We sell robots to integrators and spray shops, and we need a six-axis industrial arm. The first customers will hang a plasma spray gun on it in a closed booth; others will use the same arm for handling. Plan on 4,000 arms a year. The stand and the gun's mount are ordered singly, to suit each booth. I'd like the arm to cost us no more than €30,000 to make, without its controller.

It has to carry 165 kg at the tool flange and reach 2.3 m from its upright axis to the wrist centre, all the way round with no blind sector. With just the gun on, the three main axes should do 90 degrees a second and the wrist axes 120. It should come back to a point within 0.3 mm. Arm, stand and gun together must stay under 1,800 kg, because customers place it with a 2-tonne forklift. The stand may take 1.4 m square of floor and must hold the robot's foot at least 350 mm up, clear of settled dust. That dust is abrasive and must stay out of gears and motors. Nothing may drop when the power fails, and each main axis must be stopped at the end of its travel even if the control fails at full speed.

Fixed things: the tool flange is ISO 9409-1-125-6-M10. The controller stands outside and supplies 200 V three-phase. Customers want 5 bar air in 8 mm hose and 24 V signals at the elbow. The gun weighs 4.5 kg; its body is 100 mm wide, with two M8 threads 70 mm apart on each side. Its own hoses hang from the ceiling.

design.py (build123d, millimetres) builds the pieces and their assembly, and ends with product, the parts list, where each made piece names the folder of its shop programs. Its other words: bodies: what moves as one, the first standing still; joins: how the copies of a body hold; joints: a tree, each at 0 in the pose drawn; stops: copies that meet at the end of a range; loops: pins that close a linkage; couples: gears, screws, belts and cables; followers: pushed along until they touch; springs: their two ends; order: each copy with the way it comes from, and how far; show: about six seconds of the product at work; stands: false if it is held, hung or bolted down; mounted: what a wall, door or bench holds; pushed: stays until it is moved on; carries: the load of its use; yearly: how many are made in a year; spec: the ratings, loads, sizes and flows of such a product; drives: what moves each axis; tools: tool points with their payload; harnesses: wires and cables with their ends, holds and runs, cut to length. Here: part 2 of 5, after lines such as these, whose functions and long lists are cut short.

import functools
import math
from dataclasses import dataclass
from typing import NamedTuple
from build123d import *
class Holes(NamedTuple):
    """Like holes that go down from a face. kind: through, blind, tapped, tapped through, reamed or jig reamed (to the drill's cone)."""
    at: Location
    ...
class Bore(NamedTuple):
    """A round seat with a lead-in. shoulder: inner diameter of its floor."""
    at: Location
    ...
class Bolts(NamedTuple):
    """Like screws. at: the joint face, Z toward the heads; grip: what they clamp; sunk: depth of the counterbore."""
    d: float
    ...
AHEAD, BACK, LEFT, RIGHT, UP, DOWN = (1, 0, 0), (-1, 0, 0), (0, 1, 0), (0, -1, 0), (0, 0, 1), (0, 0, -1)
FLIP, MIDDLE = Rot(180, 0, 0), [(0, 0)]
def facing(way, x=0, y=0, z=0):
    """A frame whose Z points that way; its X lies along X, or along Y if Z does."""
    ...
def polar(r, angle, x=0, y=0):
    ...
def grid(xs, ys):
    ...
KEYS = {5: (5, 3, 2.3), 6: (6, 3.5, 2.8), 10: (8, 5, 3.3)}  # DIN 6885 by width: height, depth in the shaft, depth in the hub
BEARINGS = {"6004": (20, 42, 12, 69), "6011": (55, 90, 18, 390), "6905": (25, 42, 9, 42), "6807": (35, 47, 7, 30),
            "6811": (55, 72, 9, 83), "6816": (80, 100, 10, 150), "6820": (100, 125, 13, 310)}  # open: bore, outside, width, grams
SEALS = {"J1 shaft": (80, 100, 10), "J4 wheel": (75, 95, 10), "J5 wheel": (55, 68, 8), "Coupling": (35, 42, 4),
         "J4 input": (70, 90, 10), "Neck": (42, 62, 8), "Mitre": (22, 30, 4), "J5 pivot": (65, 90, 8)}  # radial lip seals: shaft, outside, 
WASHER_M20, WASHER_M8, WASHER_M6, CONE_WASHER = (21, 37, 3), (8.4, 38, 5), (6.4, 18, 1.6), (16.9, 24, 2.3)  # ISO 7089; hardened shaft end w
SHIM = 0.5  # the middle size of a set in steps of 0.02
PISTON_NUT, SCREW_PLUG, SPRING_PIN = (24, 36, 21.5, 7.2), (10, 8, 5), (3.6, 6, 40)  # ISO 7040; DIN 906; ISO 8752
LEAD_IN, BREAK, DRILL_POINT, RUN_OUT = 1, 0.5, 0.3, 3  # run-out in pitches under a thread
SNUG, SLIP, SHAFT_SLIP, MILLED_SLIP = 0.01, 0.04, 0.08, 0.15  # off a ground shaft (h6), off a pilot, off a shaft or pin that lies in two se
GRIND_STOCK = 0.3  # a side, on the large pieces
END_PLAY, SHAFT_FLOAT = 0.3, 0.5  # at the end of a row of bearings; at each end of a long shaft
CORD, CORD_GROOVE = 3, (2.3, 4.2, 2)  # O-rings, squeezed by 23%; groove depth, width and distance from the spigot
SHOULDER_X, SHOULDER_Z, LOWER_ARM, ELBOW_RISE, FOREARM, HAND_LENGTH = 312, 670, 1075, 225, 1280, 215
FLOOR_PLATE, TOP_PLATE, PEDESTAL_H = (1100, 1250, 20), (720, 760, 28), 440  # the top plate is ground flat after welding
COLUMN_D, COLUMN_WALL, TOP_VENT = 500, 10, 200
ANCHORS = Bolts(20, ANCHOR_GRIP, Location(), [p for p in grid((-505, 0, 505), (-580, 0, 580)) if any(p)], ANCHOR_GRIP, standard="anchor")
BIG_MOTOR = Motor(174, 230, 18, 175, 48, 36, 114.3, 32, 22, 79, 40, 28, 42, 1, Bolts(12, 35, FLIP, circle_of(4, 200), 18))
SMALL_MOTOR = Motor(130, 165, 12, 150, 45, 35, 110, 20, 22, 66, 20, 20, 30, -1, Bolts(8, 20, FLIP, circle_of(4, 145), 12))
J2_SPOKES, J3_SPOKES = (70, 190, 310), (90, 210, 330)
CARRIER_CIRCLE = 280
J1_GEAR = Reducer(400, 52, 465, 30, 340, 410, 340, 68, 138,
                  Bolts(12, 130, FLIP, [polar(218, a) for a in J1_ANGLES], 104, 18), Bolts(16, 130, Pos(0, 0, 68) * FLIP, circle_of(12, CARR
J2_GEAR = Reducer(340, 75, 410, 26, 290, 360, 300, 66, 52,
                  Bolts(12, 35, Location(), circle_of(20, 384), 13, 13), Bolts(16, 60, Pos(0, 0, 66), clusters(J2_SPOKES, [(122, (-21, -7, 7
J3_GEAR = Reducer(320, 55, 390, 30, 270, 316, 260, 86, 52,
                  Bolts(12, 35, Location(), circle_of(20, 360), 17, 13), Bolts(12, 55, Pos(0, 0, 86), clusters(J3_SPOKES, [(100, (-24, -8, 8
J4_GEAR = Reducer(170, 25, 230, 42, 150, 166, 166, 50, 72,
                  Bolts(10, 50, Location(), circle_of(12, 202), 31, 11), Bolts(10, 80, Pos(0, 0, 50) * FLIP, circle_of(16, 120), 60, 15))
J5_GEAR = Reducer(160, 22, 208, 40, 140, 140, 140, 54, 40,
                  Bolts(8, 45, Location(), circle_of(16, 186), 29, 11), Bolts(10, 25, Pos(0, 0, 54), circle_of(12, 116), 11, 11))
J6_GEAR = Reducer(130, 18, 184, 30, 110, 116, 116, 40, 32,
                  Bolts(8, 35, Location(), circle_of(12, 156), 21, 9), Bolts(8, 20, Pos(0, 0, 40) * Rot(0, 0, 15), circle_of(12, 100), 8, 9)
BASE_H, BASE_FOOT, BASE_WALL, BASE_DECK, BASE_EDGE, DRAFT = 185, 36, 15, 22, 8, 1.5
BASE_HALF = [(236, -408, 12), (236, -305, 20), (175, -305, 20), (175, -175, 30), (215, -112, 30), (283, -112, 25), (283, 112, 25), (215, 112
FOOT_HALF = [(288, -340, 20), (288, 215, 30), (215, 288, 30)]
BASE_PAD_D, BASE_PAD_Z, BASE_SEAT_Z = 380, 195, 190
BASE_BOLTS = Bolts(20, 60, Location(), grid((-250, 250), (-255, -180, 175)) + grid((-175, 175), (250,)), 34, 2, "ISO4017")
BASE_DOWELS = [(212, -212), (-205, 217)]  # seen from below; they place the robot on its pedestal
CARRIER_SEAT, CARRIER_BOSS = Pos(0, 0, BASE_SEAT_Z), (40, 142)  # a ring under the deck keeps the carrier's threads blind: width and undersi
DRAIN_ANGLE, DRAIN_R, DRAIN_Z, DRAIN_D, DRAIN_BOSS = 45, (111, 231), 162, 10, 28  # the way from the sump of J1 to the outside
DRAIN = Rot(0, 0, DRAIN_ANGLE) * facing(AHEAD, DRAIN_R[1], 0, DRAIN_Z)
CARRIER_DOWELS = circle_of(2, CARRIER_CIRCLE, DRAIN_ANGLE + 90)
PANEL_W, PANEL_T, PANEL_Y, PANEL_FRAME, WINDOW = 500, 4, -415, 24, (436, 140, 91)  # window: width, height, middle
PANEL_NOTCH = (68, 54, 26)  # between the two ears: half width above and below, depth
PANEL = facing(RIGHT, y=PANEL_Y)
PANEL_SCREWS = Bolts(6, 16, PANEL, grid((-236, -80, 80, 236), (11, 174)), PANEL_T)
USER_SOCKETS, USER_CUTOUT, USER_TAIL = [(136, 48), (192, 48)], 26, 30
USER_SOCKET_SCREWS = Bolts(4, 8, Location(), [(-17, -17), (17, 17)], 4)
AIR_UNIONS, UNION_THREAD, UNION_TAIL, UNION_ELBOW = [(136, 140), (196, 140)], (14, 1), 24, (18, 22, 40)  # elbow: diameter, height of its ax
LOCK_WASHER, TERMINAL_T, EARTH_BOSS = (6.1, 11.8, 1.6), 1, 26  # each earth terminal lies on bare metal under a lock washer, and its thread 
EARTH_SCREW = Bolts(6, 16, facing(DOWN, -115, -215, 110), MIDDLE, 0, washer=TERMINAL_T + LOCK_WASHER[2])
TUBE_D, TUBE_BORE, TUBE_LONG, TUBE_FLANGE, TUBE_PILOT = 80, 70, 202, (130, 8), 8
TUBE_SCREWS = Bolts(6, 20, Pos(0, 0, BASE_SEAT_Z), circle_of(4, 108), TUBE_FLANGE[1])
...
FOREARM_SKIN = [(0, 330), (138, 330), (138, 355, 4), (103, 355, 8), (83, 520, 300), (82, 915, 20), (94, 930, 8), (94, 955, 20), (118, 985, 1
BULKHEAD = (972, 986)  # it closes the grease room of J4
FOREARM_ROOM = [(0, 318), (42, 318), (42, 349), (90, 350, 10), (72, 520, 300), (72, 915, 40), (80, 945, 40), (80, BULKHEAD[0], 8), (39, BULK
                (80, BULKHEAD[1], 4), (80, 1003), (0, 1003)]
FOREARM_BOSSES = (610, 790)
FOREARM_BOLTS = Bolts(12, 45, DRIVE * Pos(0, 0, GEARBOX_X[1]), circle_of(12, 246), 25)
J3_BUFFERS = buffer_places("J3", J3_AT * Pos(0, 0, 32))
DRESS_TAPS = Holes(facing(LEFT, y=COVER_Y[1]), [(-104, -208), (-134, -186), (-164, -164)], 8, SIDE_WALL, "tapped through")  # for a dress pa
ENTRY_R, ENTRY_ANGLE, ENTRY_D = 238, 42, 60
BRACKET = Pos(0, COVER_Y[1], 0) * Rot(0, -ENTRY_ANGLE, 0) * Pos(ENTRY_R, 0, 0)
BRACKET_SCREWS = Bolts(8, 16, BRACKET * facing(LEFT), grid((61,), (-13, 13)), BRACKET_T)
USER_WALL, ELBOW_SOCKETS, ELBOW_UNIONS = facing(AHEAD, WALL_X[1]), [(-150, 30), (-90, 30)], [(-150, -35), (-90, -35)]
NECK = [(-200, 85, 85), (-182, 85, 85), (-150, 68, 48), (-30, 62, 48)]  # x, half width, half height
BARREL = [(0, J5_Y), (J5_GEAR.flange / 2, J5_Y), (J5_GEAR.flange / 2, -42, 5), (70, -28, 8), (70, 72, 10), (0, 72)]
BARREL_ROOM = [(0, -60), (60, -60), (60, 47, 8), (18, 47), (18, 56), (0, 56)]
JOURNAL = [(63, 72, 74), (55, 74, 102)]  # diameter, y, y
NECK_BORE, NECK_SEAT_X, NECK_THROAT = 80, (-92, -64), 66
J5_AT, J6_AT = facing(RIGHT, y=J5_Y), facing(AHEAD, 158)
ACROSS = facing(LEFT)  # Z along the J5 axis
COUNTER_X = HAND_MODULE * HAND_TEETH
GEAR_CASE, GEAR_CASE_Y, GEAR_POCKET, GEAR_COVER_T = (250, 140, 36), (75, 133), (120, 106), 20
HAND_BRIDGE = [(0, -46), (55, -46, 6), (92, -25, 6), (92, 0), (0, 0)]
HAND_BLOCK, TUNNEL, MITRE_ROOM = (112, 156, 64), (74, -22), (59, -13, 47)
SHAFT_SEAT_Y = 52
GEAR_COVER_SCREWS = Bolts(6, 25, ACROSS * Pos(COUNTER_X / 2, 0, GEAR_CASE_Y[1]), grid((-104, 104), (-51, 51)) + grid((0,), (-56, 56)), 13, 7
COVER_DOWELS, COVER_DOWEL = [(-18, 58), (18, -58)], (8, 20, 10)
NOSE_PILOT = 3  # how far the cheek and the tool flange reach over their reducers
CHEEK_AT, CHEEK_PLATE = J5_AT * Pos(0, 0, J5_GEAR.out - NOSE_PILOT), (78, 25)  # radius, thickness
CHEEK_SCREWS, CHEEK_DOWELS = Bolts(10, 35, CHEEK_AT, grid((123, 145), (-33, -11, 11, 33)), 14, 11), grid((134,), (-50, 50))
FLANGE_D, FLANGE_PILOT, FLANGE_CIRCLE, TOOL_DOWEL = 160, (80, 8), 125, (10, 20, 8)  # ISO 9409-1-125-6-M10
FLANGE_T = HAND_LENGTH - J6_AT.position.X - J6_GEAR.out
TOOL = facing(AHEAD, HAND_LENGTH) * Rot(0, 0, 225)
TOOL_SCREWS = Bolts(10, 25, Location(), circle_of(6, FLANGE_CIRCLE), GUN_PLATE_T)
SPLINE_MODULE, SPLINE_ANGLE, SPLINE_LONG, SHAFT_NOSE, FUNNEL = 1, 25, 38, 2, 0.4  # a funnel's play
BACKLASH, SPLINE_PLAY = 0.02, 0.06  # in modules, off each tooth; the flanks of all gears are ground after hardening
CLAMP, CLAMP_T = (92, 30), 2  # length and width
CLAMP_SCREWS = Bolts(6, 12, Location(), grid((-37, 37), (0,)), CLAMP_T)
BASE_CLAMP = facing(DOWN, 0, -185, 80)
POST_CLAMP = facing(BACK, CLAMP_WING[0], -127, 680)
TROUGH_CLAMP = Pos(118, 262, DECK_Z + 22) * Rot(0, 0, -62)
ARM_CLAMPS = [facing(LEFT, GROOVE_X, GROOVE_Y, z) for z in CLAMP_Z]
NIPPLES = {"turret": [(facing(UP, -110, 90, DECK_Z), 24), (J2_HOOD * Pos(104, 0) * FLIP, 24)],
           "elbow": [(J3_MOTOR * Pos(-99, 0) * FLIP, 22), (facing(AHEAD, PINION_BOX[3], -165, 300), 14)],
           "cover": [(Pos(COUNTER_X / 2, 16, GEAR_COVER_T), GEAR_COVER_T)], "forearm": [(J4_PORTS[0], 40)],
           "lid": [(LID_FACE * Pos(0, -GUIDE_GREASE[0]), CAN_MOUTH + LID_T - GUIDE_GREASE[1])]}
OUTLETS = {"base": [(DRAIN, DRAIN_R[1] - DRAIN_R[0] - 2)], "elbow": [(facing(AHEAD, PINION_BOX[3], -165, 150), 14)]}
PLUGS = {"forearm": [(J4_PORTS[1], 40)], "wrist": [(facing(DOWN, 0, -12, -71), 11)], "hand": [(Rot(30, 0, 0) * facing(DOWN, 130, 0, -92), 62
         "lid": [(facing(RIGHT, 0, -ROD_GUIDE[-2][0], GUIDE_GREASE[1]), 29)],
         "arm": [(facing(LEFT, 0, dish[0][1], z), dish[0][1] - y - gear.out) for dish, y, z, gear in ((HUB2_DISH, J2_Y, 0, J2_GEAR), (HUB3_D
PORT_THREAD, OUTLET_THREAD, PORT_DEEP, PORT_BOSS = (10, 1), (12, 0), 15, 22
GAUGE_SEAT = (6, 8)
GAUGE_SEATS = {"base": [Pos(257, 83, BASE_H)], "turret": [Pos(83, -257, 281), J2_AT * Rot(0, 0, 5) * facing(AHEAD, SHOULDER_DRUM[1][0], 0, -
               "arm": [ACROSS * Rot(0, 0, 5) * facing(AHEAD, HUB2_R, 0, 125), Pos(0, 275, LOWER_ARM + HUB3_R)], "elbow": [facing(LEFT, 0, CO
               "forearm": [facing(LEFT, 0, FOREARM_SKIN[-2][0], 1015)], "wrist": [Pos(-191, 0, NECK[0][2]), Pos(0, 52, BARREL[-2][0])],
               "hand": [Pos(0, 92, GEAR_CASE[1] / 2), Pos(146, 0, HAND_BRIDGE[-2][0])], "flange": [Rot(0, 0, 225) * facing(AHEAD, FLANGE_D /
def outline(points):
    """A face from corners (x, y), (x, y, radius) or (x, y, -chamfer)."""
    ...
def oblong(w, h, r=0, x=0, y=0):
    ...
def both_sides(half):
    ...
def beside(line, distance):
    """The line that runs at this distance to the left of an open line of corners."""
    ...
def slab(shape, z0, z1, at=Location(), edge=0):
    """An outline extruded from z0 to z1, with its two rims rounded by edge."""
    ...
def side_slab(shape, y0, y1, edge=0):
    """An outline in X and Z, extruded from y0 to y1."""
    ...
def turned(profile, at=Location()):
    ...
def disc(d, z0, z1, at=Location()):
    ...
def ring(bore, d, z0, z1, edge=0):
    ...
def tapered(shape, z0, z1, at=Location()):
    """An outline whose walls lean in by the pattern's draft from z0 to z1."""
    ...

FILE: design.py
def cutters(cut):
    """What a bore or a set of holes takes away."""
    r, deep = cut.d / 2, cut.depth
    if isinstance(cut, Bore):
        return [turned([(0, 0), *[(r + cut.lead, 0)] * bool(cut.lead), (r, -cut.lead), (r, -deep), (0, -deep)], cut.at)]
    mouth = [(cut.sink[0] / 2, 0), (cut.sink[0] / 2, -cut.sink[1]), (r, -cut.sink[1])] if cut.sink else [(r, 0)]
    end = [(0, -deep)]
    if cut.kind == "tapped":
        core, floor = round(cut.d - cut.pitch, 1), deep + RUN_OUT * cut.pitch
        end = [(core / 2, -deep), (core / 2, -floor), (0, -floor - DRILL_POINT * core)]
    elif cut.kind == "blind":
        end = [(0, -deep - DRILL_POINT * cut.d)]
    elif cut.kind == "reamed":
        end = [(r - 0.1, -deep), (r - 0.1, -deep - 2), (0, -deep - 2 - DRILL_POINT * (cut.d - 0.2))]
    elif cut.kind == "jig reamed":
        end = [(r - 0.1, -deep), (0, -deep - DRILL_POINT * (cut.d - 0.2))]
    tool = turned([(0, 0), *mouth, (r, -deep), *end])
    return [tool.moved(cut.at * Pos(*p)) for p in cut.points]


def machine(cuts):
    """Takes bores and holes out of the part that is being built."""
    add([tool for cut in cuts for tool in cutters(cut)], mode=Mode.SUBTRACT)


def grease_holes(link):
    holes = []
    for ports, (d, fine) in ((OUTLETS, OUTLET_THREAD), (NIPPLES, PORT_THREAD), (PLUGS, PORT_THREAD)):
        for at, wall in ports.get(link, []):
            thread = Holes(at, MIDDLE, d, wall + 0.5, "tapped through", fine=fine)
            deep = [thread._replace(depth=PORT_DEEP, kind="tapped"), Holes(at, MIDDLE, round(d - thread.pitch, 1), wall + 1, "blind")]
            holes += deep if wall > 2 * PORT_DEEP else [thread]
    return holes


def port_bosses(link):
    return [disc(PORT_BOSS, -12, 0, at) for at, _ in NIPPLES.get(link, []) + PLUGS[link]]


def gauge_seats(link):
    return [Holes(at, MIDDLE, *GAUGE_SEAT, "jig reamed") for at in GAUGE_SEATS[link]]


def dowel_seats(at, points, dowel):
    """dowel: diameter, length, and how deep it stands under the joint face."""
    return Holes(at, points, dowel[0], dowel[2], "reamed")


def dowel_sockets(at, points, dowel):
    """The holes of the piece that is put over the dowels."""
    return Holes(at * FLIP, [(x, -y) for x, y in points], dowel[0], dowel[1] - dowel[2] + 1, "reamed")


def seal_seat(at, name, gap=0):
    """gap: what lies between the face and the seal."""
    shaft, d, wide = SEALS[name]
    return Bore(at, d, gap + wide + END_PLAY, shaft + 8, BREAK)


def abutments(stop, places, deep):
    """The block behind each buffer, and the ear, so deep, that ties it to the drum."""
    half, root, solids = stop.wide / 2, -BUFFER_T / 2 - 4, []
    for at, out in zip(places, (-1, 1)):
        ear = [(out * half, -stop.abutment, 6), (out * half, 0), (-out * 2 * half, stop.long), (-out * 4 * half, 10 - stop.abutment), (-out * half, -stop.abutment)]
        solids += [side_slab([*ear[:2], (-out * half, 0), ear[-1]], root, BUFFER_T / 2).moved(at), side_slab(ear, root - deep, root).moved(at)]
    return solids


def motor_bosses(motor_at, wall):
    return [disc(MOTOR_BOSS[0], wall - 4, wall + MOTOR_BOSS[1], motor_at * Pos(*p)) for p in BIG_MOTOR.bolts.points]


def cord_seat(at, spigot):
    """A recess for an O-ring round a spigot."""
    return Bore(at, spigot + 2 * CORD_GROOVE[1], CORD_GROOVE[0], spigot, 0)


def key_place(d, z, width=6):
    """The floor of a keyway on the +X side of a shaft; the key's length lies along the shaft."""
    return Pos(d / 2 - KEYS[width][1], 0, z) * Rot(0, 90, 0)


def key_shape(long, width=6, at=Location()):
    return slab(oblong(long, width, width / 2), 0, KEYS[width][0], at)


def hub_keyway(bore, z0, z1, width=6):
    top = bore / 2 + KEYS[width][2]
    return slab(oblong(top, width, x=top / 2), z0, z1)


def half_tooth(module, teeth, r, angle=20, backlash=BACKLASH):
    """Half the angle of an involute tooth at radius r."""
    pitch, pressure = module * teeth / 2, math.radians(angle)
    slope = math.acos(min(pitch * math.cos(pressure) / r, 1))
    return math.degrees((math.pi / 2 - backlash) / teeth + math.tan(pressure) - pressure - math.tan(slope) + slope)


def tooth_line(module, teeth, angle=20, backlash=BACKLASH):
    """The outline of a gear or a spline; a tooth stands on +X."""
    pitch = module * teeth / 2
    root, tip = pitch - 1.25 * module, pitch + 1.1 * module
    foot, edges = max(root, pitch * math.cos(math.radians(angle))), []
    for k in range(teeth):
        rise, fall, onward = ([polar(r, 360 * n / teeth + side * half_tooth(module, teeth, r, angle, backlash)) for r in (root, foot, pitch, tip)] for n, side in ((k, -1), (k, 1), (k + 1, -1)))
        edges += [Edge.make_three_point_arc(*rise[1:]), Edge.make_line(rise[3], fall[3]), Edge.make_three_point_arc(*fall[1:]), Edge.make_line(fall[0], onward[0])]
        if foot > root:
            edges += [Edge.make_line(*rise[:2]), Edge.make_line(*fall[:2])]
    return Wire(edges)


def tooth_gaps(module, teeth, z0, z1, angle=20, backlash=BACKLASH):
    """What the hob takes away."""
    return slab(Face(Wire.make_circle(module * (teeth / 2 + 2)), [tooth_line(module, teeth, angle, backlash)]), z0, z1)


def spline_teeth(d):
    return round(d / SPLINE_MODULE) - 2


def hub_spline(d, z0, z1):
    return slab(Face(tooth_line(SPLINE_MODULE, spline_teeth(d), SPLINE_ANGLE, 0)), z0, z1)


# ---- Pedestal
def make_floor_plate():
    with BuildPart() as plate:
        add(slab(oblong(*FLOOR_PLATE[:2], 6), 0, FLOOR_PLATE[2]))
        machine([ANCHORS.clear()])
    return plate.part


def make_column():
    with BuildPart() as column:
        add(ring(COLUMN_D - 2 * COLUMN_WALL, COLUMN_D, FLOOR_PLATE[2], PEDESTAL_H - TOP_PLATE[2]))
    return column.part


TOP_PLATE_CUTS = [BASE_BOLTS.tapped(through=TOP_PLATE[2]), dowel_sockets(FLIP, BASE_DOWELS, DOWEL)._replace(kind="jig reamed")]


def top_plate_blank(stock=0):
    with BuildPart() as plate:
        with BuildSketch(Plane.XY.offset(stock)):
            RectangleRounded(*TOP_PLATE[:2], 12)
            Circle(TOP_VENT / 2, mode=Mode.SUBTRACT)
        extrude(amount=-TOP_PLATE[2] - stock)
    return plate.part


def make_top_plate():
    with BuildPart() as plate:
        add(top_plate_blank())
        machine(TOP_PLATE_CUTS)
    return plate.part


# ---- Base
def drafted(points, z0, z1, inset=0, edge=0):
    """An outline, set in by inset, whose walls lean in by the draft from z0 to z1, where its rim is rounded by edge."""
    wrapped = points[-1:] + points + points[:1]
    lean = abs(z1 - z0) * math.tan(math.radians(DRAFT))
    solid = Solid.make_loft([outline(beside(wrapped, d)[1:-1]).outer_wire().moved(Pos(0, 0, z)) for z, d in ((z0, inset), (z1, inset + lean))], ruled=True)
    return solid.fillet(edge, solid.edges().group_by(Axis.Z)[-1]) if edge else solid


def notched(corners):
    """An oblong with the panel's notch in its upper edge."""
    (above, below, deep), top = PANEL_NOTCH, corners[2][1]
    return corners[:3] + both_sides([(above, top, 4), (below, top - deep, 4)]) + corners[3:]


@functools.cache
def base_casting():
    (thick, long, place, high), (wide, under) = STOP_LUG, CARRIER_BOSS
    with BuildPart() as base:
        add(drafted(both_sides(BASE_HALF), 0, BASE_H, edge=BASE_EDGE))
        add(drafted(both_sides(FOOT_HALF), 0, BASE_FOOT, edge=BASE_EDGE / 2))
        add(slab(oblong(PANEL_W, BASE_H, 0, 0, BASE_H / 2), -PANEL_FRAME, 0, PANEL))
        above, below, deep = PANEL_NOTCH
        notch = outline(both_sides([(below, BASE_H - deep), (above, BASE_H)])).moved(PANEL)
        extrude(notch, amount=2 * deep, dir=(0, 0.6, 1), mode=Mode.SUBTRACT)
        add(turned([(0, BASE_H), (BASE_PAD_D / 2 + 3, BASE_H), (BASE_PAD_D / 2, BASE_PAD_Z), (0, BASE_PAD_Z)]))
        add([disc(STOP_HUB, -20, 0, STOP_AT), *[slab(oblong(*BRIDGE_PAD, 8), -8, 0, at) for at in BRIDGE_FEET]])
        add([slab(oblong(thick, long, 5, -side * (STOP_FINGER[1] + thick) / 2, place), -12, high, STOP_AT * Rot(0, 0, side * STOP_SWING), 3) for side in (-1, 1)])
        add(drafted(both_sides(BASE_HALF), 0, BASE_H - BASE_DECK, BASE_WALL, BASE_EDGE), mode=Mode.SUBTRACT)
        add(slab(notched(oblong(*WINDOW[:2], 12, 0, WINDOW[2])), -PANEL_FRAME - 16, 0, PANEL), mode=Mode.SUBTRACT)
        add(slab(oblong(CLAMP[0] + 8, CLAMP[1], 8), BASE_CLAMP.position.Z - BASE_H + 5, 0, BASE_CLAMP))
        add([ring(CARRIER_CIRCLE - wide, CARRIER_CIRCLE + wide, under, BASE_H - 5, 4), disc(STOP_HUB, -PIVOT_DEEP - PIVOT_THREAD, -20, STOP_AT), disc(DRAIN_BOSS, -10, 0, DRAIN)])
        add(slab(oblong(DRAIN_R[1] - DRAIN_R[0] + 8, DRAIN_BOSS, 4, sum(DRAIN_R) / 2 - 12), under + 4, BASE_H - 12, Rot(0, 0, DRAIN_ANGLE)))
        add(disc(EARTH_BOSS, EARTH_SCREW.at.position.Z - BASE_H + 5, 0, EARTH_SCREW.at))
        add(disc(TUBE_BORE + 4, BASE_H - BASE_DECK, BASE_PAD_Z), mode=Mode.SUBTRACT)
    return base.part


BASE_DECK_T = BASE_SEAT_Z - BASE_H + BASE_DECK
BASE_CUTS = [Bore(Pos(0, 0, BASE_PAD_Z), J1_GEAR.nose, BASE_PAD_Z - BASE_SEAT_Z, TUBE_BORE), BASE_BOLTS.clear(), cord_seat(TUBE_SCREWS.at, TUBE_D),
             Bore(TUBE_SCREWS.at, TUBE_D, TUBE_PILOT + 1, TUBE_BORE + 4, 0), Bore(STOP_AT, PIVOT_D, PIVOT_DEEP, 0), J1_GEAR.out_bolts.on(J1_AT).tapped(), TUBE_SCREWS.tapped(),
             PIVOT_SCREW.tapped(through=PIVOT_THREAD), BRIDGE_SCREWS.tapped(), EARTH_SCREW.tapped(), dowel_seats(CARRIER_SEAT, CARRIER_DOWELS, DOWEL)._replace(kind="jig reamed"),
             Holes(CARRIER_SEAT, [polar(DRAIN_R[0], DRAIN_ANGLE)], DRAIN_D, BASE_SEAT_Z - DRAIN_Z + 2, "blind"), *grease_holes("base"),
             PANEL_SCREWS.tapped(), CLAMP_SCREWS.on(BASE_CLAMP).tapped(), dowel_seats(FLIP, BASE_DOWELS, DOWEL)._replace(kind="jig reamed"), *gauge_seats("base")]


def make_base():
    with BuildPart() as base:
        add(base_casting())
        machine(BASE_CUTS)
    return base.part


# ---- Turret
def cheek_outline(corners):
    """A cheek's corners with the round end about the trunnion."""
    with BuildSketch() as cheek:
        add(outline(corners))
        with Locations((TRUNNION_X, TRUNNION_Z)):
            Circle(CHEEK_R + 0.5)
    return cheek.face()


@functools.cache
def turret_casting():
    x0, x1, y0, y1, top = CLAMP_WING
    with BuildPart() as turret:
        add(turned(TABLE))
        add(side_slab(POST, *POST_Y, edge=12))
        add(turned(SHOULDER_DRUM, J2_AT * Rot(0, 0, 100)))
        add(side_slab(TROUGH, *TROUGH_Y))
        add(side_slab(cheek_outline(FAR_CHEEK), 0, CHEEK_T))
        add([disc(TRUNNION_PIN[0] + 8, -4, 0, TRUNNIONS[1]), disc(J1_SEAL[1] + 30, DECK_Z - 2, DECK_Z + 8)])
        # Seats of the J1 motor, the hoods, the clamps and the buffers
        add(slab(oblong(BIG_MOTOR.square + 6, BIG_MOTOR.square + 6, 20), 0, 50, J1_MOTOR))
        add(slab(oblong(56, 54, 8, -108, -63), 0, 30, J1_MOTOR))
        add(slab(oblong(100, 44, 6, 0, 4), -16, 0, J2_HOOD_SCREWS.at))
        add(slab(oblong(x1 - x0, y1 - y0, 4, (x0 + x1) / 2, (y0 + y1) / 2), DECK_Z - 5, top))
        add(slab(oblong(CLAMP[0] + 4, CLAMP[1], 6), -30, 0, TROUGH_CLAMP))
        add([*abutments(STOPS["J2"], J2_BUFFERS, 62), side_slab(FIXTURE_FOOT, -36, 26), disc(PORT_BOSS, -10, 0, TABLE_SCREW.at)])
        add([slab(oblong(*DOG_BOSS, DOG_R), DOG_Z, DECK_Z - 1), slab(oblong(DOG_BOSS[0], DOG_LEG, DOG_BOSS[2], DOG_R, DOG_LEG / 2), TOE_Z, DECK_Z - 1)])
        add(slab(both_sides(DOG_ARCH), 0, DOG_BOSS[0], facing(AHEAD, J1_GEAR.flange / 2 - 2), ARCH_EDGE), mode=Mode.SUBTRACT)
        # Gear rooms and the hollow of the post
        add([disc(J1_GEAR.spigot - 6, TABLE_Z, GEAR_ROOM_Z), disc(TUBE_D + 8, GEAR_ROOM_Z, DECK_Z + 8), turned(SHOULDER_ROOM, J2_AT)], mode=Mode.SUBTRACT)
        add(motor_bosses(J2_MOTOR, J2_Y - J2_SEAT_Y + SHOULDER_ROOM[-1][1]))
        add(side_slab(POST_ROOM, POST_Y[0] + POST_WALL, POST_Y[1] - POST_WALL), mode=Mode.SUBTRACT)
        add(disc(POST_WINDOW[2], *POST_Y, facing(LEFT, POST_WINDOW[0], 0, POST_WINDOW[1])), mode=Mode.SUBTRACT)
    return turret.part


TURRET_CUTS = [Bore(J1_AT, J1_GEAR.spigot, J1_GEAR.back + 3), Bore(facing(DOWN, z=GEAR_ROOM_Z), BEARINGS["6820"][1], BEARINGS["6820"][2] + END_PLAY, 90),
               Bore(facing(DOWN, z=GEAR_ROOM_Z + BEARINGS["6820"][2]), 114, 2, 84, 0), Bore(facing(DOWN, z=SEAL_Z), J1_SEAL[1], J1_SEAL[2] + END_PLAY, 84, 0),
               Bore(J1_MOTOR * FLIP, BIG_MOTOR.pilot, J1_SEAT_Z - GEAR_ROOM_Z),
               Bore(J2_AT, J2_GEAR.spigot, J2_GEAR.back + 3), Bore(J2_MOTOR * FLIP, BIG_MOTOR.pilot, 25), Bore(TRUNNIONS[1], PIN_D, CHEEK_T + 2),
               J1_GEAR.case_bolts.on(J1_AT).clear(), BIG_MOTOR.bolts.on(J1_MOTOR).tapped(), Bore(DOG_AT, DOG_D, DOG_SEAT + 3, lead=0), DOG_SCREW.clear()._replace(depth=DOG_SCREW.grip + 2), TABLE_SCREW.tapped(),
               J2_GEAR.case_bolts.on(J2_AT).tapped(), BIG_MOTOR.bolts.on(J2_MOTOR).tapped(), *[BUFFER_SCREWS["J2"].on(at).tapped() for at in J2_BUFFERS],
               SIDE_BOLTS.tapped(), dowel_seats(SIDE_AT, SIDE_DOWELS, DOWEL), PIN_SCREWS.on(TRUNNIONS[1]).tapped(),
               J1_HOOD_SCREWS.tapped(), J2_HOOD_SCREWS.tapped(through=16), CLAMP_SCREWS.on(POST_CLAMP).tapped(), CLAMP_SCREWS.on(TROUGH_CLAMP).tapped(),
               *grease_holes("turret"), *gauge_seats("turret")]


def make_turret():
    with BuildPart() as turret:
        add(turret_casting())
        machine(TURRET_CUTS)
    return turret.part


@functools.cache
def side_plate_casting():
    inside, outside = TROUGH_Y[1], TROUGH_Y[1] + CHEEK_T
    with BuildPart() as plate:
        add(tapered(cheek_outline(SIDE_PLATE), -inside, -outside, facing(RIGHT)))
        add([tapered(oblong(w, h, 6, x, z), -outside, -outside - PAD_H, facing(RIGHT)) for x, z, w, h in SIDE_PADS])
        add(disc(TRUNNION_PIN[0] + 8, -4, 0, TRUNNIONS[0]))
    return plate.part


SIDE_PLATE_CUTS = [Bore(TRUNNIONS[0], PIN_D, CHEEK_T + 2), SIDE_BOLTS.clear(), PIN_SCREWS.on(TRUNNIONS[0]).tapped(), GUARD_SCREWS.tapped(),
                   Holes(GUARD_AT, SIDE_TAPS, 10, 18, "tapped"), Holes(SIDE_AT * Pos(0, 0, CHEEK_T), SIDE_ROW, 6, 12, "tapped"), dowel_sockets(SIDE_AT, SIDE_DOWELS, DOWEL)]


def make_side_plate():
    with BuildPart() as plate:
        add(side_plate_casting())
        machine(SIDE_PLATE_CUTS)
    return plate.part


# ---- Lower arm
def arm_outline(wall=0):
    """The arm from the side: two hubs, and two flanks that leave them on a tangent."""
    hubs = [(HUB2_R, 0), (HUB3_R, LOWER_ARM), (HUB3_R, LOWER_ARM), (HUB2_R, 0)]
    ends = [polar(r - wall, angle, 0, z) for (r, z), angle in zip(hubs, ARM_LEAVES)]
    ways = [polar(1, angle + 90) for angle in ARM_LEAVES]
    with BuildSketch() as side:
        with BuildLine():
            Spline(ends[0], *[(x - wall, z) for x, z in ARM_FRONT], ends[1], tangents=ways[:2])
            ThreePointArc(ends[1], (0, LOWER_ARM + HUB3_R - wall), ends[2])
            Spline(ends[2], *[(x + wall, z) for x, z in ARM_REAR], ends[3], tangents=ways[2:])
            ThreePointArc(ends[3], (0, wall - HUB2_R), ends[0])
        make_face()
    return side.face()


def dish_rim(arm, z, dish):
    """The edges in which a hub's dish meets the arm's outer face."""
    radius, floor = dish[-3]
    return [e for e in arm.edges() if all(abs(math.hypot(p.X, p.Z - z) - radius) < 0.1 and p.Y > floor + 1 for p in e.positions((0, 0.5, 1)))]


def hub_pockets(z, spokes, pocket):
    """The three pockets between the spokes of a hub."""
    radius, boss, spoke, floor = pocket
    with BuildSketch() as pockets:
        with Locations((0, z)):
            Circle(radius)
            Circle(boss, mode=Mode.SUBTRACT)
            for angle in spokes:
                Rectangle(2 * radius, spoke, rotation=angle, align=(Align.MIN, Align.CENTER), mode=Mode.SUBTRACT)
        with Locations(polar(CLEVIS[1] - 10, CRANK_ANGLE)):
            Rectangle(CRANK_R, 2 * CRANK_R, rotation=CRANK_ANGLE, align=(Align.MIN, Align.CENTER), mode=Mode.SUBTRACT)
        fillet(pockets.vertices(), 14)
    return [side_slab(face, floor, ARM_FACE + 20, edge=6) for face in pockets.faces()]


@functools.cache
def lower_arm_casting():
    front = facing(AHEAD)
    low, high = ARM_ROOM_Z
    with BuildPart() as room:
        add(side_slab(arm_outline(ARM_WALL), 0, ARM_FACE))
        add(slab(beside(ARM_INSIDE, -ARM_WALL) + beside(ARM_OUTSIDE, -ARM_WALL - 1), -HUB2_R, HUB2_R, front), mode=Mode.INTERSECT)
        add(slab(oblong(1000, 1000), low, high), mode=Mode.INTERSECT)
        add([slab(oblong(GROOVE_W + 2 * ARM_WALL, 200, 20, GROOVE_X, GROOVE_Y + 100 - ARM_WALL), low, high),
             *[slab(oblong(CLAMP_BAY[0] + 2 * ARM_WALL, CLAMP_BAY[1] + 2 * ARM_WALL, 16), -22, 80, at) for at in ARM_CLAMPS],
             *[disc(2 * (pocket[0] + ARM_WALL + 3), 0, ARM_FACE, facing(LEFT, z=z)) for z, pocket in ((0, HUB2_POCKET), (LOWER_ARM, HUB3_POCKET))]], mode=Mode.SUBTRACT)
    with BuildPart() as arm:
        add(side_slab(arm_outline(), 0, ARM_FACE + 20))
        add(slab(ARM_INSIDE + ARM_OUTSIDE, -2 * HUB2_R, 2 * HUB2_R, front), mode=Mode.INTERSECT)
        flanks = [face for face in arm.faces() if abs(face.normal_at().Y) < 0.01]
        fillet([e for face in flanks for e in face.edges() if abs(e.tangent_at(0.5).Y) < 0.99], ARM_EDGE)
        (deep, tip, root), (thick, span, peak), (long, wide, angle, *ys) = J3_LUG, J3_LUG_WEB, FLANK_BOSS
        lug, buffer_r = Rot(0, -STOPS["J2"].angle, 0), STOPS["J3"].r
        flare = side_slab([(r, z) for z, r in both_sides([(J2_LUG_ROOT / 2, J2_LUG[0][0]), (LUG_W / 2 - 4, J2_LUG[3][0])])], J2_LUG[0][1], ARM_FACE)
        add([slab(J2_LUG, -LUG_W / 2, LUG_W / 2, lug), (slab(J2_LUG, -J2_LUG_ROOT, J2_LUG_ROOT) & flare).moved(lug)])
        add([slab(oblong(LUG_W, root - tip, 3, 0, (root + tip) / 2), -deep / 2, deep / 2, Pos(0, 0, LOWER_ARM - buffer_r)),
             slab(both_sides([(LUG_W / 2, peak), (span / 2, root)]), -thick / 2, thick / 2, Pos(0, 0, LOWER_ARM - buffer_r)),
             slab(oblong(long, wide, wide / 2 - 1, buffer_r + (wide - long) / 2), *ys, facing(LEFT, z=LOWER_ARM) * Rot(0, 0, -angle))])
        add(room.part, mode=Mode.SUBTRACT)
        crank = [(140, -108), (CRANK_R + 1.5 * CRANK_BOSS, 0, CRANK_BOSS), (140, 108)]
        add([side_slab(outline(crank).rotate(Axis.Z, CRANK_ANGLE), *CRANK_Y, edge=5), slab(oblong(*CABLE_PLATE[:2], 8), -6, 0, CABLE_PLATE_AT),
             *[turned([(0, y - 30), (15, y - 30), (15, y, 3), (0, y)], facing(LEFT, x, 0, z)) for x, z, y in ARM_BOSSES]])
        clevis = outline(oblong(200, 400, 0, CLEVIS[1] + 100)).rotate(Axis.Z, CRANK_ANGLE)
        add([side_slab(clevis, BALANCER_Y - CLEVIS[0] / 2, BALANCER_Y + CLEVIS[0] / 2), disc(CRANK_PIN[0] + 4, 0, 20, CRANK_AT), disc(PIN_D + 14, 0, 20, CRANK_END)], mode=Mode.SUBTRACT)
        add(turned(HUB2_DISH, ACROSS) - side_slab(outline(oblong(200, 400, 0, CLEVIS[1] + 91)).rotate(Axis.Z, CRANK_ANGLE), 0, 500), mode=Mode.SUBTRACT)
        add(turned(HUB3_DISH, facing(LEFT, z=LOWER_ARM)), mode=Mode.SUBTRACT)
        fillet([e for e in dish_rim(arm, 0, HUB2_DISH) if e.center().Z > 0], HUB_BLENDS[0])
        fillet(dish_rim(arm, LOWER_ARM, HUB3_DISH), HUB_BLENDS[1])
        add(hub_pockets(0, J2_SPOKES, HUB2_POCKET) + hub_pockets(LOWER_ARM, J3_SPOKES, HUB3_POCKET), mode=Mode.SUBTRACT)
        # The cable groove, with a bay for a clamp at each end
        add(slab(oblong(GROOVE_W, 200, 14, GROOVE_X, GROOVE_Y + 100), CLAMP_Z[0] - 60, CLAMP_Z[1] + 20), mode=Mode.SUBTRACT)
        add(slab(oblong(GROOVE_W, 200, 14, 0, 100), 0, 120, Pos(GROOVE_X, GROOVE_Y, CLAMP_Z[1] + 20) * Rot(-14, 0, 0)), mode=Mode.SUBTRACT)
        add([slab(oblong(*CLAMP_BAY, 10), 0, 80, at) for at in ARM_CLAMPS], mode=Mode.SUBTRACT)
        # Openings that carry the core
        angle, y, d = POCKET_WINDOW
        add(disc(d, HUB2_POCKET[0] - 12, HUB2_POCKET[0] + 18, Pos(0, y, 0) * Rot(0, 90 - angle, 0)), mode=Mode.SUBTRACT)
        add([disc(ARM_CORE_D, 150, 300, facing(LEFT, 30, 0, z)) for z in ARM_CORE_HOLES], mode=Mode.SUBTRACT)
    return arm.part


# then the pilots, and the two eyes of the clevis are honed in one pass
SEAT_RELIEF = (14, 0.5)  # round each floor, for the wheel
ARM_SEATS = [Bore(at * Pos(0, 0, gear.out - RECESS) * FLIP, gear.nose, RECESS, 0) for at, gear in ((ARM_J2, J2_GEAR), (ARM_J3, J3_GEAR))]

ARM_CUTS = [*ARM_SEATS, Bore(CRANK_AT, PIN_D, CRANK_Y[1] - BALANCER_Y - CLEVIS[0] / 2), Bore(CRANK_END, PIN_D, BALANCER_Y - CLEVIS[0] / 2 - CRANK_Y[0]),
            J2_GEAR.out_bolts.on(ARM_J2).clear(), J3_GEAR.out_bolts.on(ARM_J3).clear(),
            PIN_SCREWS.on(CRANK_AT).tapped(), CABLE_PLATE_SCREWS.tapped(through=ARM_WALL + 3), *[CLAMP_SCREWS.on(at).tapped() for at in ARM_CLAMPS],
            *[Holes(facing(LEFT, x, y, z), MIDDLE, 8, 12, "tapped") for x, z, y in ARM_BOSSES], *grease_holes("arm"), *gauge_seats("arm")]


def make_lower_arm():
    with BuildPart() as arm:
        add(lower_arm_casting())
        machine(ARM_CUTS)
        wide, deep = SEAT_RELIEF
        add([ring(seat.d - 2 * (wide + 2 * GRIND_STOCK), seat.d - 2 * GRIND_STOCK, -seat.depth - deep, 0).moved(seat.at) for seat in ARM_SEATS], mode=Mode.SUBTRACT)
    return arm.part


# ---- Balancer
def octagon(flat, corner, r=8):
    return both_sides([(corner, -flat, r), (flat, -corner, r), (flat, corner, r), (corner, flat, r)])


CAN_SIDES = [facing(way, y=CAN_BOSS[1] * way[1]) for way in (LEFT, RIGHT)]


@functools.cache
def can_casting():
    with BuildPart() as can:
        add(turned(CAN))
        with BuildSketch(Plane.XY.offset(CAN_FLANGE[0])):
            add(outline(octagon(CAN_FLAT - 16, CAN_CORNER - 38)))
        with BuildSketch(Plane.XY.offset(CAN_FLANGE[1] - 22)):
            add(outline(octagon(CAN_FLAT, CAN_CORNER - 10)))
        with BuildSketch(Plane.XY.offset(CAN_FLANGE[1]), Plane.XY.offset(CAN_MOUTH)):
            add(outline(octagon(CAN_FLAT, CAN_CORNER)))
        loft(ruled=True)
        add(slab(oblong(CAN_BOSS[0], CAN_BOSS[0], 12), -CAN_BOSS[1], CAN_BOSS[1], ACROSS))
        add([turned([(0, -long / 2), (d / 2, -long / 2, 6), (d / 2, long / 2, 6), (0, long / 2)], Pos(x, -y, z)) for x, y, z, d, long in CAN_LUGS])
        add(turned(CAN_ROOM), mode=Mode.SUBTRACT)
    return can.part


CAN_CUTS = [Bore(Pos(0, 0, CAN_MOUTH), LID_SPIGOT[0], LID_SPIGOT[1] + 2), *[Bore(at, BUSH_D, 28) for at in CAN_SIDES], LID_SCREWS.tapped()]


def make_balancer_can():
    with BuildPart() as can:
        add(can_casting())
        machine(CAN_CUTS)
    return can.part


# ---- Elbow housing, its cover and the forearm
COVER_INSIDE = beside(COVER_LINE, COVER_T / 2)
COVER_END_LINE = [(COVER_Y[0], 420), *COVER_SLANT]
STAY_AT = facing(LEFT, COVER_INSIDE[3][0] + STAY / 2, COVER_Y[1] - SIDE_WALL, STAY_Z)
STAY_SCREW = Bolts(8, 30, STAY_AT, [(2, 0)], SIDE_WALL)
STAY_COVER_SCREWS = Bolts(6, 16, facing(BACK, COVER_INSIDE[3][0], 0, STAY_Z), grid((90, -140), (0,)), COVER_T, washer=WASHER_M6[2])
COVER_SCREWS = [STAY_COVER_SCREWS._replace(at=facing(way, 0, COVER_PAD_Y, COVER_INSIDE[k][1]), points=grid(xs, (0,))) for way, k, xs in ((UP, 1, (-30, 100)), (DOWN, 5, (-20, 200)))]
COVER_PADS = [Plane(b.at * Pos(*p)) for b in COVER_SCREWS for p in b.points]


def beyond_cover_end(gap):
    """All that lies outside the cover's far end, from gap inside that sheet's middle."""
    top, knee, low = beside(COVER_END_LINE, gap)
    toe = (2 * low[0] - knee[0], 2 * low[1] - knee[1])
    return slab([top, (*knee, 1.5 * COVER_T), toe, (-400, toe[1]), (-400, top[1])], -400, 400, facing(AHEAD))


def cover_room(inset=0, corner=1.5 * COVER_T):
    """The room under the cover, less inset. Its two sheets meet corner to corner, and the weld fills the corner."""
    line = beside(COVER_INSIDE, inset)
    ends = [(WALL_X[1] if inset else x, z) for x, z in (line[0], line[-1])]
    return side_slab([ends[0], *[(*p, corner) for p in line[1:-1]], ends[1]], COVER_Y[0] - COVER_T, COVER_Y[1]) - beyond_cover_end(COVER_T / 2 + inset)


def cover_pad(pad):
    (side, deep), y, (x, _, z), out = COVER_PAD, COVER_PAD_Y, pad.origin, pad.z_dir.Z
    shape = [(y - side, -deep), (y - side, -COVER_PLAY), (y - side / 2, 0), (y + side / 2, 0), (y + side / 2, -COVER_PLAY - 1), (y + side, -COVER_PLAY - 1), (y + side, -deep)]
    return slab([(along, z + out * high) for along, high in shape], x - side / 2, x + side / 2, facing(AHEAD))


@functools.cache
def elbow_casting():
    y, z0, z1, front = PINION_BOX
    with BuildPart() as elbow:
        add(cover_room(COVER_PLAY, 8))
        add(slab([(-400, -400), (WALL_X[0], -400), (WALL_X[0], COVER_Y[1] - SIDE_WALL, 10), (-400, COVER_Y[1] - SIDE_WALL)], -400, 500), mode=Mode.SUBTRACT)
        add([cover_pad(pad) for pad in COVER_PADS])
        add(turned(ELBOW_DRUM, J3_AT))
        add(abutments(STOPS["J3"], J3_BUFFERS, 36))
        # The wrist gearbox and the box of ribs that ties it to the drum and the side wall
        add(disc(2 * GEARBOX_R, *GEARBOX_X, DRIVE))
        add(slab([(y, z0, 24), (-20, z0 + 4), (-20, z1 - 4), (y, z1, 24)], GEARBOX_X[0], front, facing(AHEAD)))
        x, web_y, top = TIE_WEB
        add([slab(TIE_RIB, z - TIE_T / 2, z + TIE_T / 2) for z in TIE_Z] + [slab(TIE_WALL, TIE_Z[0], TIE_Z[-1]), slab(TOP_RIB, top - TIE_T / 2, top + TIE_T / 2)])
        add(slab([(x, web_y), (WALL_X[1], web_y), (WALL_X[1], COVER_Y[1]), (x, COVER_Y[1])], TIE_Z[-1], top))
        add(slab(oblong(70, 90, 8, 121, 70), -10 - COVER_PLAY, -COVER_PLAY, STAY_COVER_SCREWS.at))  # the foot that it stands on in the mill
        add([disc(216, *GEAR_ROOM_X, DRIVE)] + [disc(116, *GEAR_ROOM_X, at * Pos(0, 0, -GEARBOX_X[0])) for at in (J4_MOTOR, J5_MOTOR)], mode=Mode.SUBTRACT)
        add([turned(ELBOW_ROOM, J3_AT), disc(ENTRY_D, -SIDE_WALL - 1, 1, BRACKET * ACROSS)], mode=Mode.SUBTRACT)
        add(disc(TIE_WINDOW[2], WALL_X[0], WALL_X[1], facing(AHEAD, 0, *TIE_WINDOW[:2])), mode=Mode.SUBTRACT)
        add(motor_bosses(J3_MOTOR, J3_Y - J3_SEAT_Y + ELBOW_ROOM[-1][1]))
    return elbow.part


WRIST_MOTORS = {"J4": J4_MOTOR, "J5": J5_MOTOR, "J6": J6_MOTOR}
MOTOR_WALL, FRONT_WALL = GEAR_ROOM_X[0] - GEARBOX_X[0], WALL_X[1] - WALL_X[0]
ELBOW_CUTS = [Bore(J3_AT, J3_GEAR.spigot, J3_GEAR.back + 3), Bore(J3_MOTOR * FLIP, BIG_MOTOR.pilot, 23),
              Bore(FOREARM_BOLTS.at, FOREARM_SPIGOT[0], GEARBOX_X[1] - GEAR_ROOM_X[1] + 1, lead=0), cord_seat(FOREARM_BOLTS.at, FOREARM_SPIGOT[0]),
              *[Bore(at * FLIP, SMALL_MOTOR.pilot, MOTOR_WALL + 1) for at in WRIST_MOTORS.values()],
              J3_GEAR.case_bolts.on(J3_AT).tapped(), BIG_MOTOR.bolts.on(J3_MOTOR).tapped(), FOREARM_BOLTS.tapped(), *[BUFFER_SCREWS["J3"].on(at).tapped() for at in J3_BUFFERS],
              *[SMALL_MOTOR.bolts.on(at).tapped() for at in WRIST_MOTORS.values()], BRACKET_SCREWS.tapped()._replace(depth=SIDE_WALL + 8), STAY_SCREW.clear(), *[b.tapped() for b in COVER_SCREWS],
              Holes(USER_WALL, ELBOW_SOCKETS, USER_CUTOUT - 1, FRONT_WALL), Holes(USER_WALL, ELBOW_UNIONS, UNION_THREAD[0], FRONT_WALL, "tapped through", fine=UNION_THREAD[1]),
              *[USER_SOCKET_SCREWS.on(USER_WALL * Pos(*p)).tapped(through=FRONT_WALL) for p in ELBOW_SOCKETS], DRESS_TAPS, *grease_holes("elbow"), *gauge_seats("elbow")]


def make_elbow_housing():
    with BuildPart() as elbow:
        add(elbow_casting())
        machine(ELBOW_CUTS)
    return elbow.part


def make_cover_strip():
    (wide, thick), x, y = COVER_STRIP, sum(WALL_X) / 2, COVER_Y[1] - SIDE_WALL / 2
    rim = [(x, -400), (x, y), (-400, y)]
    with BuildPart() as strip:
        add(cover_room(COVER_PLAY - thick, 8 + thick))
        add(slab(beside(rim, wide / 2) + beside(rim, -wide / 2)[::-1], -400, 500), mode=Mode.INTERSECT)
        add(cover_room(COVER_PLAY, 8), mode=Mode.SUBTRACT)
    return strip.part


def make_elbow_cover():
    frame = facing(RIGHT)
    walls = [f.moved(frame.inverse()) for f in cover_room().faces() if abs(f.normal_at().Y) < 0.01 and f.normal_at().X < 0.99]
    with BuildPart() as cover:
        add([Solid.thicken(wall, COVER_T) for wall in walls])
        machine([b.clear(frame)._replace(d=COVER_HOLE) for b in (*COVER_SCREWS, STAY_COVER_SCREWS)])
    return cover.part


def make_elbow_cover_end():
    walls = [f.moved(facing(AHEAD).inverse()) for f in cover_room().faces() if f.normal_at().Y < -0.01]
    with BuildPart() as end:
        add([Solid.thicken(wall, COVER_T) for wall in walls])
    return end.part


@functools.cache
def forearm_casting():
    with BuildPart() as forearm:
        add(turned(FOREARM_SKIN))
        add(ring(60, FOREARM_SPIGOT[0] - MILLED_SLIP, GEARBOX_X[1] - FOREARM_SPIGOT[1], GEARBOX_X[1] + 2, LEAD_IN))
        add([slab(oblong(84, 30, 14), 62, 94, facing(LEFT, z=z)) for z in FOREARM_BOSSES] + port_bosses("forearm"))
        add(turned(FOREARM_ROOM), mode=Mode.SUBTRACT)
    return forearm.part


FOREARM_REAR = facing(DOWN, z=GEARBOX_X[1] - FOREARM_SPIGOT[1])
FOREARM_BORES = [Bore(FOREARM_REAR, BEARINGS["6816"][1], 12 + END_PLAY, 88), seal_seat(FOREARM_REAR * Pos(0, 0, -12), "J4 wheel", 3)._replace(lead=0),
                 Bore(Pos(0, 0, J4_X), J4_GEAR.spigot, J4_GEAR.back + 3), seal_seat(Pos(0, 0, BULKHEAD[1]), "J4 input")]
FOREARM_TAPS = [Holes(facing(LEFT, 0, 94, z), grid((-27, 27), (0,)), 8, 12, "tapped") for z in FOREARM_BOSSES]
FOREARM_HOLES = [J4_GEAR.case_bolts.on(J4_AT).tapped(DRIVE), *FOREARM_TAPS, *grease_holes("forearm"), *gauge_seats("forearm")]
FOREARM_CUTS = [*FOREARM_BORES, FOREARM_BOLTS.clear(DRIVE), *FOREARM_HOLES]


def make_forearm():
    with BuildPart() as forearm:
        add(forearm_casting())
        machine(FOREARM_CUTS)
    return forearm.part


# ---- Wrist and hand
@functools.cache
def wrist_casting():
    with BuildPart() as wrist:
        for x, wide, high in NECK:
            with BuildSketch(Plane.YZ.offset(x)):
                RectangleRounded(2 * wide, 2 * high, high - 2)
        loft(ruled=True)
        add([turned(BARREL, ACROSS), *port_bosses("wrist")])
        add([turned([(0, y0), (d / 2, y0), (d / 2, y1, -LEAD_IN), (0, y1)], ACROSS) for d, y0, y1 in JOURNAL])
        add([turned(BARREL_ROOM, ACROSS), disc(NECK_THROAT, NECK[0][0], 0, facing(AHEAD))], mode=Mode.SUBTRACT)
    return wrist.part


J4_IN_WRIST = facing(AHEAD, J4_X - FOREARM)
WRIST_CUTS = [Bore(facing(BACK, NECK[0][0]), NECK_BORE, NECK_SEAT_X[0] - NECK[0][0]), Bore(facing(BACK, NECK_SEAT_X[0]), BEARINGS["6811"][1], NECK_SEAT_X[1] - NECK_SEAT_X[0], NECK_THROAT, 0),
              Bore(J5_AT, J5_GEAR.spigot, J5_GEAR.back + 2, 2 * BARREL_ROOM[1][0]), Bore(facing(LEFT, y=JOURNAL[1][2]), BEARINGS["6004"][1], JOURNAL[1][2] - SHAFT_SEAT_Y + SHIM, 34),
              J4_GEAR.out_bolts.on(J4_IN_WRIST).tapped(), J5_GEAR.case_bolts.on(J5_AT).tapped(), *grease_holes("wrist"), *gauge_seats("wrist")]


def make_wrist_housing():
    with BuildPart() as wrist:
        add(wrist_casting())
        machine(WRIST_CUTS)
    return wrist.part


COUNTER = ACROSS * Pos(COUNTER_X, 0)


@functools.cache
def hand_casting():
    x0, x1, half = HAND_BLOCK
    room_d, room_y0, room_y1 = MITRE_ROOM
    with BuildPart() as hand:
        add(slab(oblong(*GEAR_CASE, COUNTER_X / 2), *GEAR_CASE_Y, ACROSS))
        fillet(hand.edges().group_by(Axis.Y)[0], 8)
        add(disc(J6_GEAR.flange + 8, 0, 40, J6_AT), mode=Mode.SUBTRACT)
        add([turned(HAND_BRIDGE, J6_AT), disc(PORT_BOSS, -40, 0, PLUGS["hand"][0][0])])
        add(side_slab(oblong(x1 - x0, 2 * half, 6, (x0 + x1) / 2), CHEEK_AT.position.Y, 0))
        add(turned([(0, TUNNEL[1]), (TUNNEL[0] / 2, TUNNEL[1], 10), (TUNNEL[0] / 2, GEAR_CASE_Y[0] + 10), (0, GEAR_CASE_Y[0] + 10)], COUNTER))
        # Rooms of the spur pair, the two shafts and the mitre pair
        add([disc(GEAR_POCKET[0], GEAR_POCKET[1], GEAR_CASE_Y[1], at) for at in (ACROSS, COUNTER)], mode=Mode.SUBTRACT)
        add([disc(BEARINGS["6011"][1] - 8, GEAR_CASE_Y[0], GEAR_POCKET[1], ACROSS), disc(36, room_y1, GEAR_POCKET[1], COUNTER)], mode=Mode.SUBTRACT)
        add(slab([(-room_d / 2, -room_d / 2, 29), (50, -room_d / 2), (50, room_d / 2), (-room_d / 2, room_d / 2, 29)], room_y0, room_y1, COUNTER), mode=Mode.SUBTRACT)
        add(disc(room_d + 3, -35, 0, J6_AT), mode=Mode.SUBTRACT)
    return hand.part


HAND_CUTS = [Bore(J6_AT, J6_GEAR.spigot, J6_GEAR.back + 1), Bore(facing(RIGHT, y=GEAR_CASE_Y[0]), BEARINGS["6011"][1], JOURNAL[1][2] - GEAR_CASE_Y[0] + END_PLAY, BEARINGS["6011"][1] - 8),
             Bore(COUNTER * Pos(0, 0, GEAR_POCKET[1]), BEARINGS["6004"][1], GEAR_POCKET[1] - SHAFT_SEAT_Y + SHIM, 34),
             J6_GEAR.case_bolts.on(J6_AT).tapped(), GEAR_COVER_SCREWS.tapped(), dowel_seats(GEAR_COVER_SCREWS.at, COVER_DOWELS, COVER_DOWEL),
             CHEEK_SCREWS.tapped(), dowel_seats(CHEEK_AT, CHEEK_DOWELS, DOWEL), *grease_holes("hand"), *gauge_seats("hand")]


def make_hand_housing():
    with BuildPart() as hand:
        add(hand_casting())
        machine(HAND_CUTS)
    return hand.part


GEAR_COVER_AT = ACROSS * Pos(0, 0, GEAR_CASE_Y[1])
GEAR_COVER_CUTS = [*[Bore(Pos(x, 0, z) * FLIP, d, deep, 0, lead) for x in (0, COUNTER_X) for z, d, deep, lead in ((0, BEARINGS["6004"][1], 12 + SHIM, LEAD_IN), (12 + SHIM, 32, 2, 0))],
                   GEAR_COVER_SCREWS.clear(GEAR_COVER_AT), dowel_sockets(Pos(COUNTER_X / 2, 0), COVER_DOWELS, COVER_DOWEL), *grease_holes("cover")]


def gear_cover_casting():
    with BuildPart() as cover:
        add(tapered(oblong(*GEAR_CASE, COUNTER_X / 2), 0, GEAR_COVER_T))
        fillet(cover.edges().group_by(Axis.Z)[-1], 3)
    return cover.part


def make_gear_cover():
    with BuildPart() as cover:
        add(gear_cover_casting())
        machine(GEAR_COVER_CUTS)
    return cover.part


def cheek_casting():
    radius, thick = CHEEK_PLATE
    with BuildPart() as cheek:
        with BuildSketch():
            Circle(radius)
            add(outline(oblong(HAND_BLOCK[1], 2 * HAND_BLOCK[2], 6, HAND_BLOCK[1] / 2)))
        extrude(amount=thick, taper=DRAFT)
    return cheek.part


CHEEK_CUTS = [Bore(FLIP, J5_GEAR.nose, NOSE_PILOT, 0, BREAK), dowel_sockets(Location(), CHEEK_DOWELS, DOWEL), J5_GEAR.out_bolts.on(J5_AT).clear(CHEEK_AT), CHEEK_SCREWS.clear(CHEEK_AT)]


def make_hand_cheek():
    with BuildPart() as cheek:
        add(cheek_casting())
        machine(CHEEK_CUTS)
    return cheek.part


TOOL_FLANGE = [(12.5, -FLANGE_T), (J6_GEAR.nose / 2, -FLANGE_T), (J6_GEAR.nose / 2, -FLANGE_T - NOSE_PILOT, -BREAK), (FLANGE_D / 2, -FLANGE_T - NOSE_PILOT, -LEAD_IN),
               (FLANGE_D / 2, 0, -LEAD_IN), (FLANGE_PILOT[0] / 2, 0, -LEAD_IN), (FLANGE_PILOT[0] / 2, -FLANGE_PILOT[1]), (12.5, -FLANGE_PILOT[1])]
TOOL_DOWEL_AT = [(FLANGE_CIRCLE / 2, 0)]
TOOL_FLANGE_CUTS = [J6_GEAR.out_bolts.on(J6_AT).clear(TOOL), TOOL_SCREWS.tapped(through=FLANGE_T + NOSE_PILOT), Holes(Location(), TOOL_DOWEL_AT, TOOL_DOWEL[0], 10, "reamed"), *gauge_seats("flange")]


def make_tool_flange():
    with BuildPart() as flange:
        add(turned(TOOL_FLANGE))
        machine(TOOL_FLANGE_CUTS)
    return flange.part


def make_turned(profile):
    with BuildPart() as piece:
        add(turned(profile))
    return piece.part


# ---- Inside the balancer
def lid_casting():
    with BuildPart() as lid:
        add(tapered(octagon(CAN_FLAT, CAN_CORNER), CAN_MOUTH, CAN_MOUTH + LID_T))
        add(turned([(0, CAN_MOUTH - LID_SPIGOT[1]), ((LID_SPIGOT[0] - MILLED_SLIP) / 2, CAN_MOUTH - LID_SPIGOT[1], -LEAD_IN), ((LID_SPIGOT[0] - MILLED_SLIP) / 2, CAN_MOUTH), (0, CAN_MOUTH)]))
        add([turned([(0, z), (r - 1, z, 2), (r, z + SPRING_STEP), (0, z + SPRING_STEP)]) for r, z in zip(SPRING_PILOTS, (LID_SEATS["inner"], CAN_MOUTH - LID_T))])
        add(turned(ROD_GUIDE))
    return lid.part


LID_CUTS = [Bore(facing(DOWN, z=ROD_GUIDE[0][1]), BUSH_D, CAN_MOUTH + LID_T - ROD_GUIDE[0][1]), Bore(LID_FACE, *ROD_WIPER[1:], BUSH_D, BREAK), LID_SCREWS.clear(), *grease_holes("lid")]


def make_balancer_lid():
    with BuildPart() as lid:
        add(lid_casting())
        machine(LID_CUTS)
    return lid.part


ROD = [(0, -ROD_STUDS[0]), (ROD_THREAD / 2, -ROD_STUDS[0], -2), (ROD_THREAD / 2, 0), ((ROD_D - SLIP) / 2, 0, -LEAD_IN), ((ROD_D - SLIP) / 2, ROD_LONG, -LEAD_IN),
       (ROD_THREAD / 2, ROD_LONG), (ROD_THREAD / 2, ROD_LONG + ROD_STUDS[1], -2), (0, ROD_LONG + ROD_STUDS[1])]
ROD_FLAT_PLACES = [facing(way, way[0] * ROD_FLATS[0] / 2, 0, ROD_FLATS[1]) for way in (AHEAD, BACK)]
CROSS_PIN_IN = 24  # a spring pin locks the eye; its hole is drilled through the tightened pair in fact
ROD_CROSS_HOLE = Holes(facing(LEFT, 0, ROD_THREAD / 2, ROD_LONG + CROSS_PIN_IN), MIDDLE, SPRING_PIN[1], ROD_THREAD)


def make_balancer_rod():
    with BuildPart() as rod:
        add(turned(ROD))
        add([ring(ROD_RELIEF[0], ROD_D, z, z + ROD_RELIEF[1]) for z in (-ROD_RELIEF[1], ROD_LONG)], mode=Mode.SUBTRACT)
        add([slab(oblong(ROD_D, ROD_FLATS[2]), 0, ROD_D / 2, at) for at in ROD_FLAT_PLACES], mode=Mode.SUBTRACT)
        machine([ROD_CROSS_HOLE])
    return rod.part


PISTON_PROFILE = [(NUT_WELL / 2, -PISTON[1], -LEAD_IN), (PISTON[0] / 2, -PISTON[1], -8), (PISTON[0] / 2, PISTON_SEATS["outer"], -LEAD_IN), (SPRING_PILOTS[0], PISTON_SEATS["outer"]),
                  (SPRING_PILOTS[0], PISTON_SEATS["inner"], -2), (SPRING_PILOTS[1], PISTON_SEATS["inner"]), (SPRING_PILOTS[1], PISTON_SEATS["inner"] + SPRING_STEP, -2),
                  (45, PISTON_SEATS["inner"] + SPRING_STEP), (45, 8, -2), (ROD_D / 2, 8, -LEAD_IN), (ROD_D / 2, 0), (ROD_THREAD / 2 + 1, 0), (ROD_THREAD / 2 + 1, -PISTON_WEB), (NUT_WELL / 2, -PISTON_WEB)]
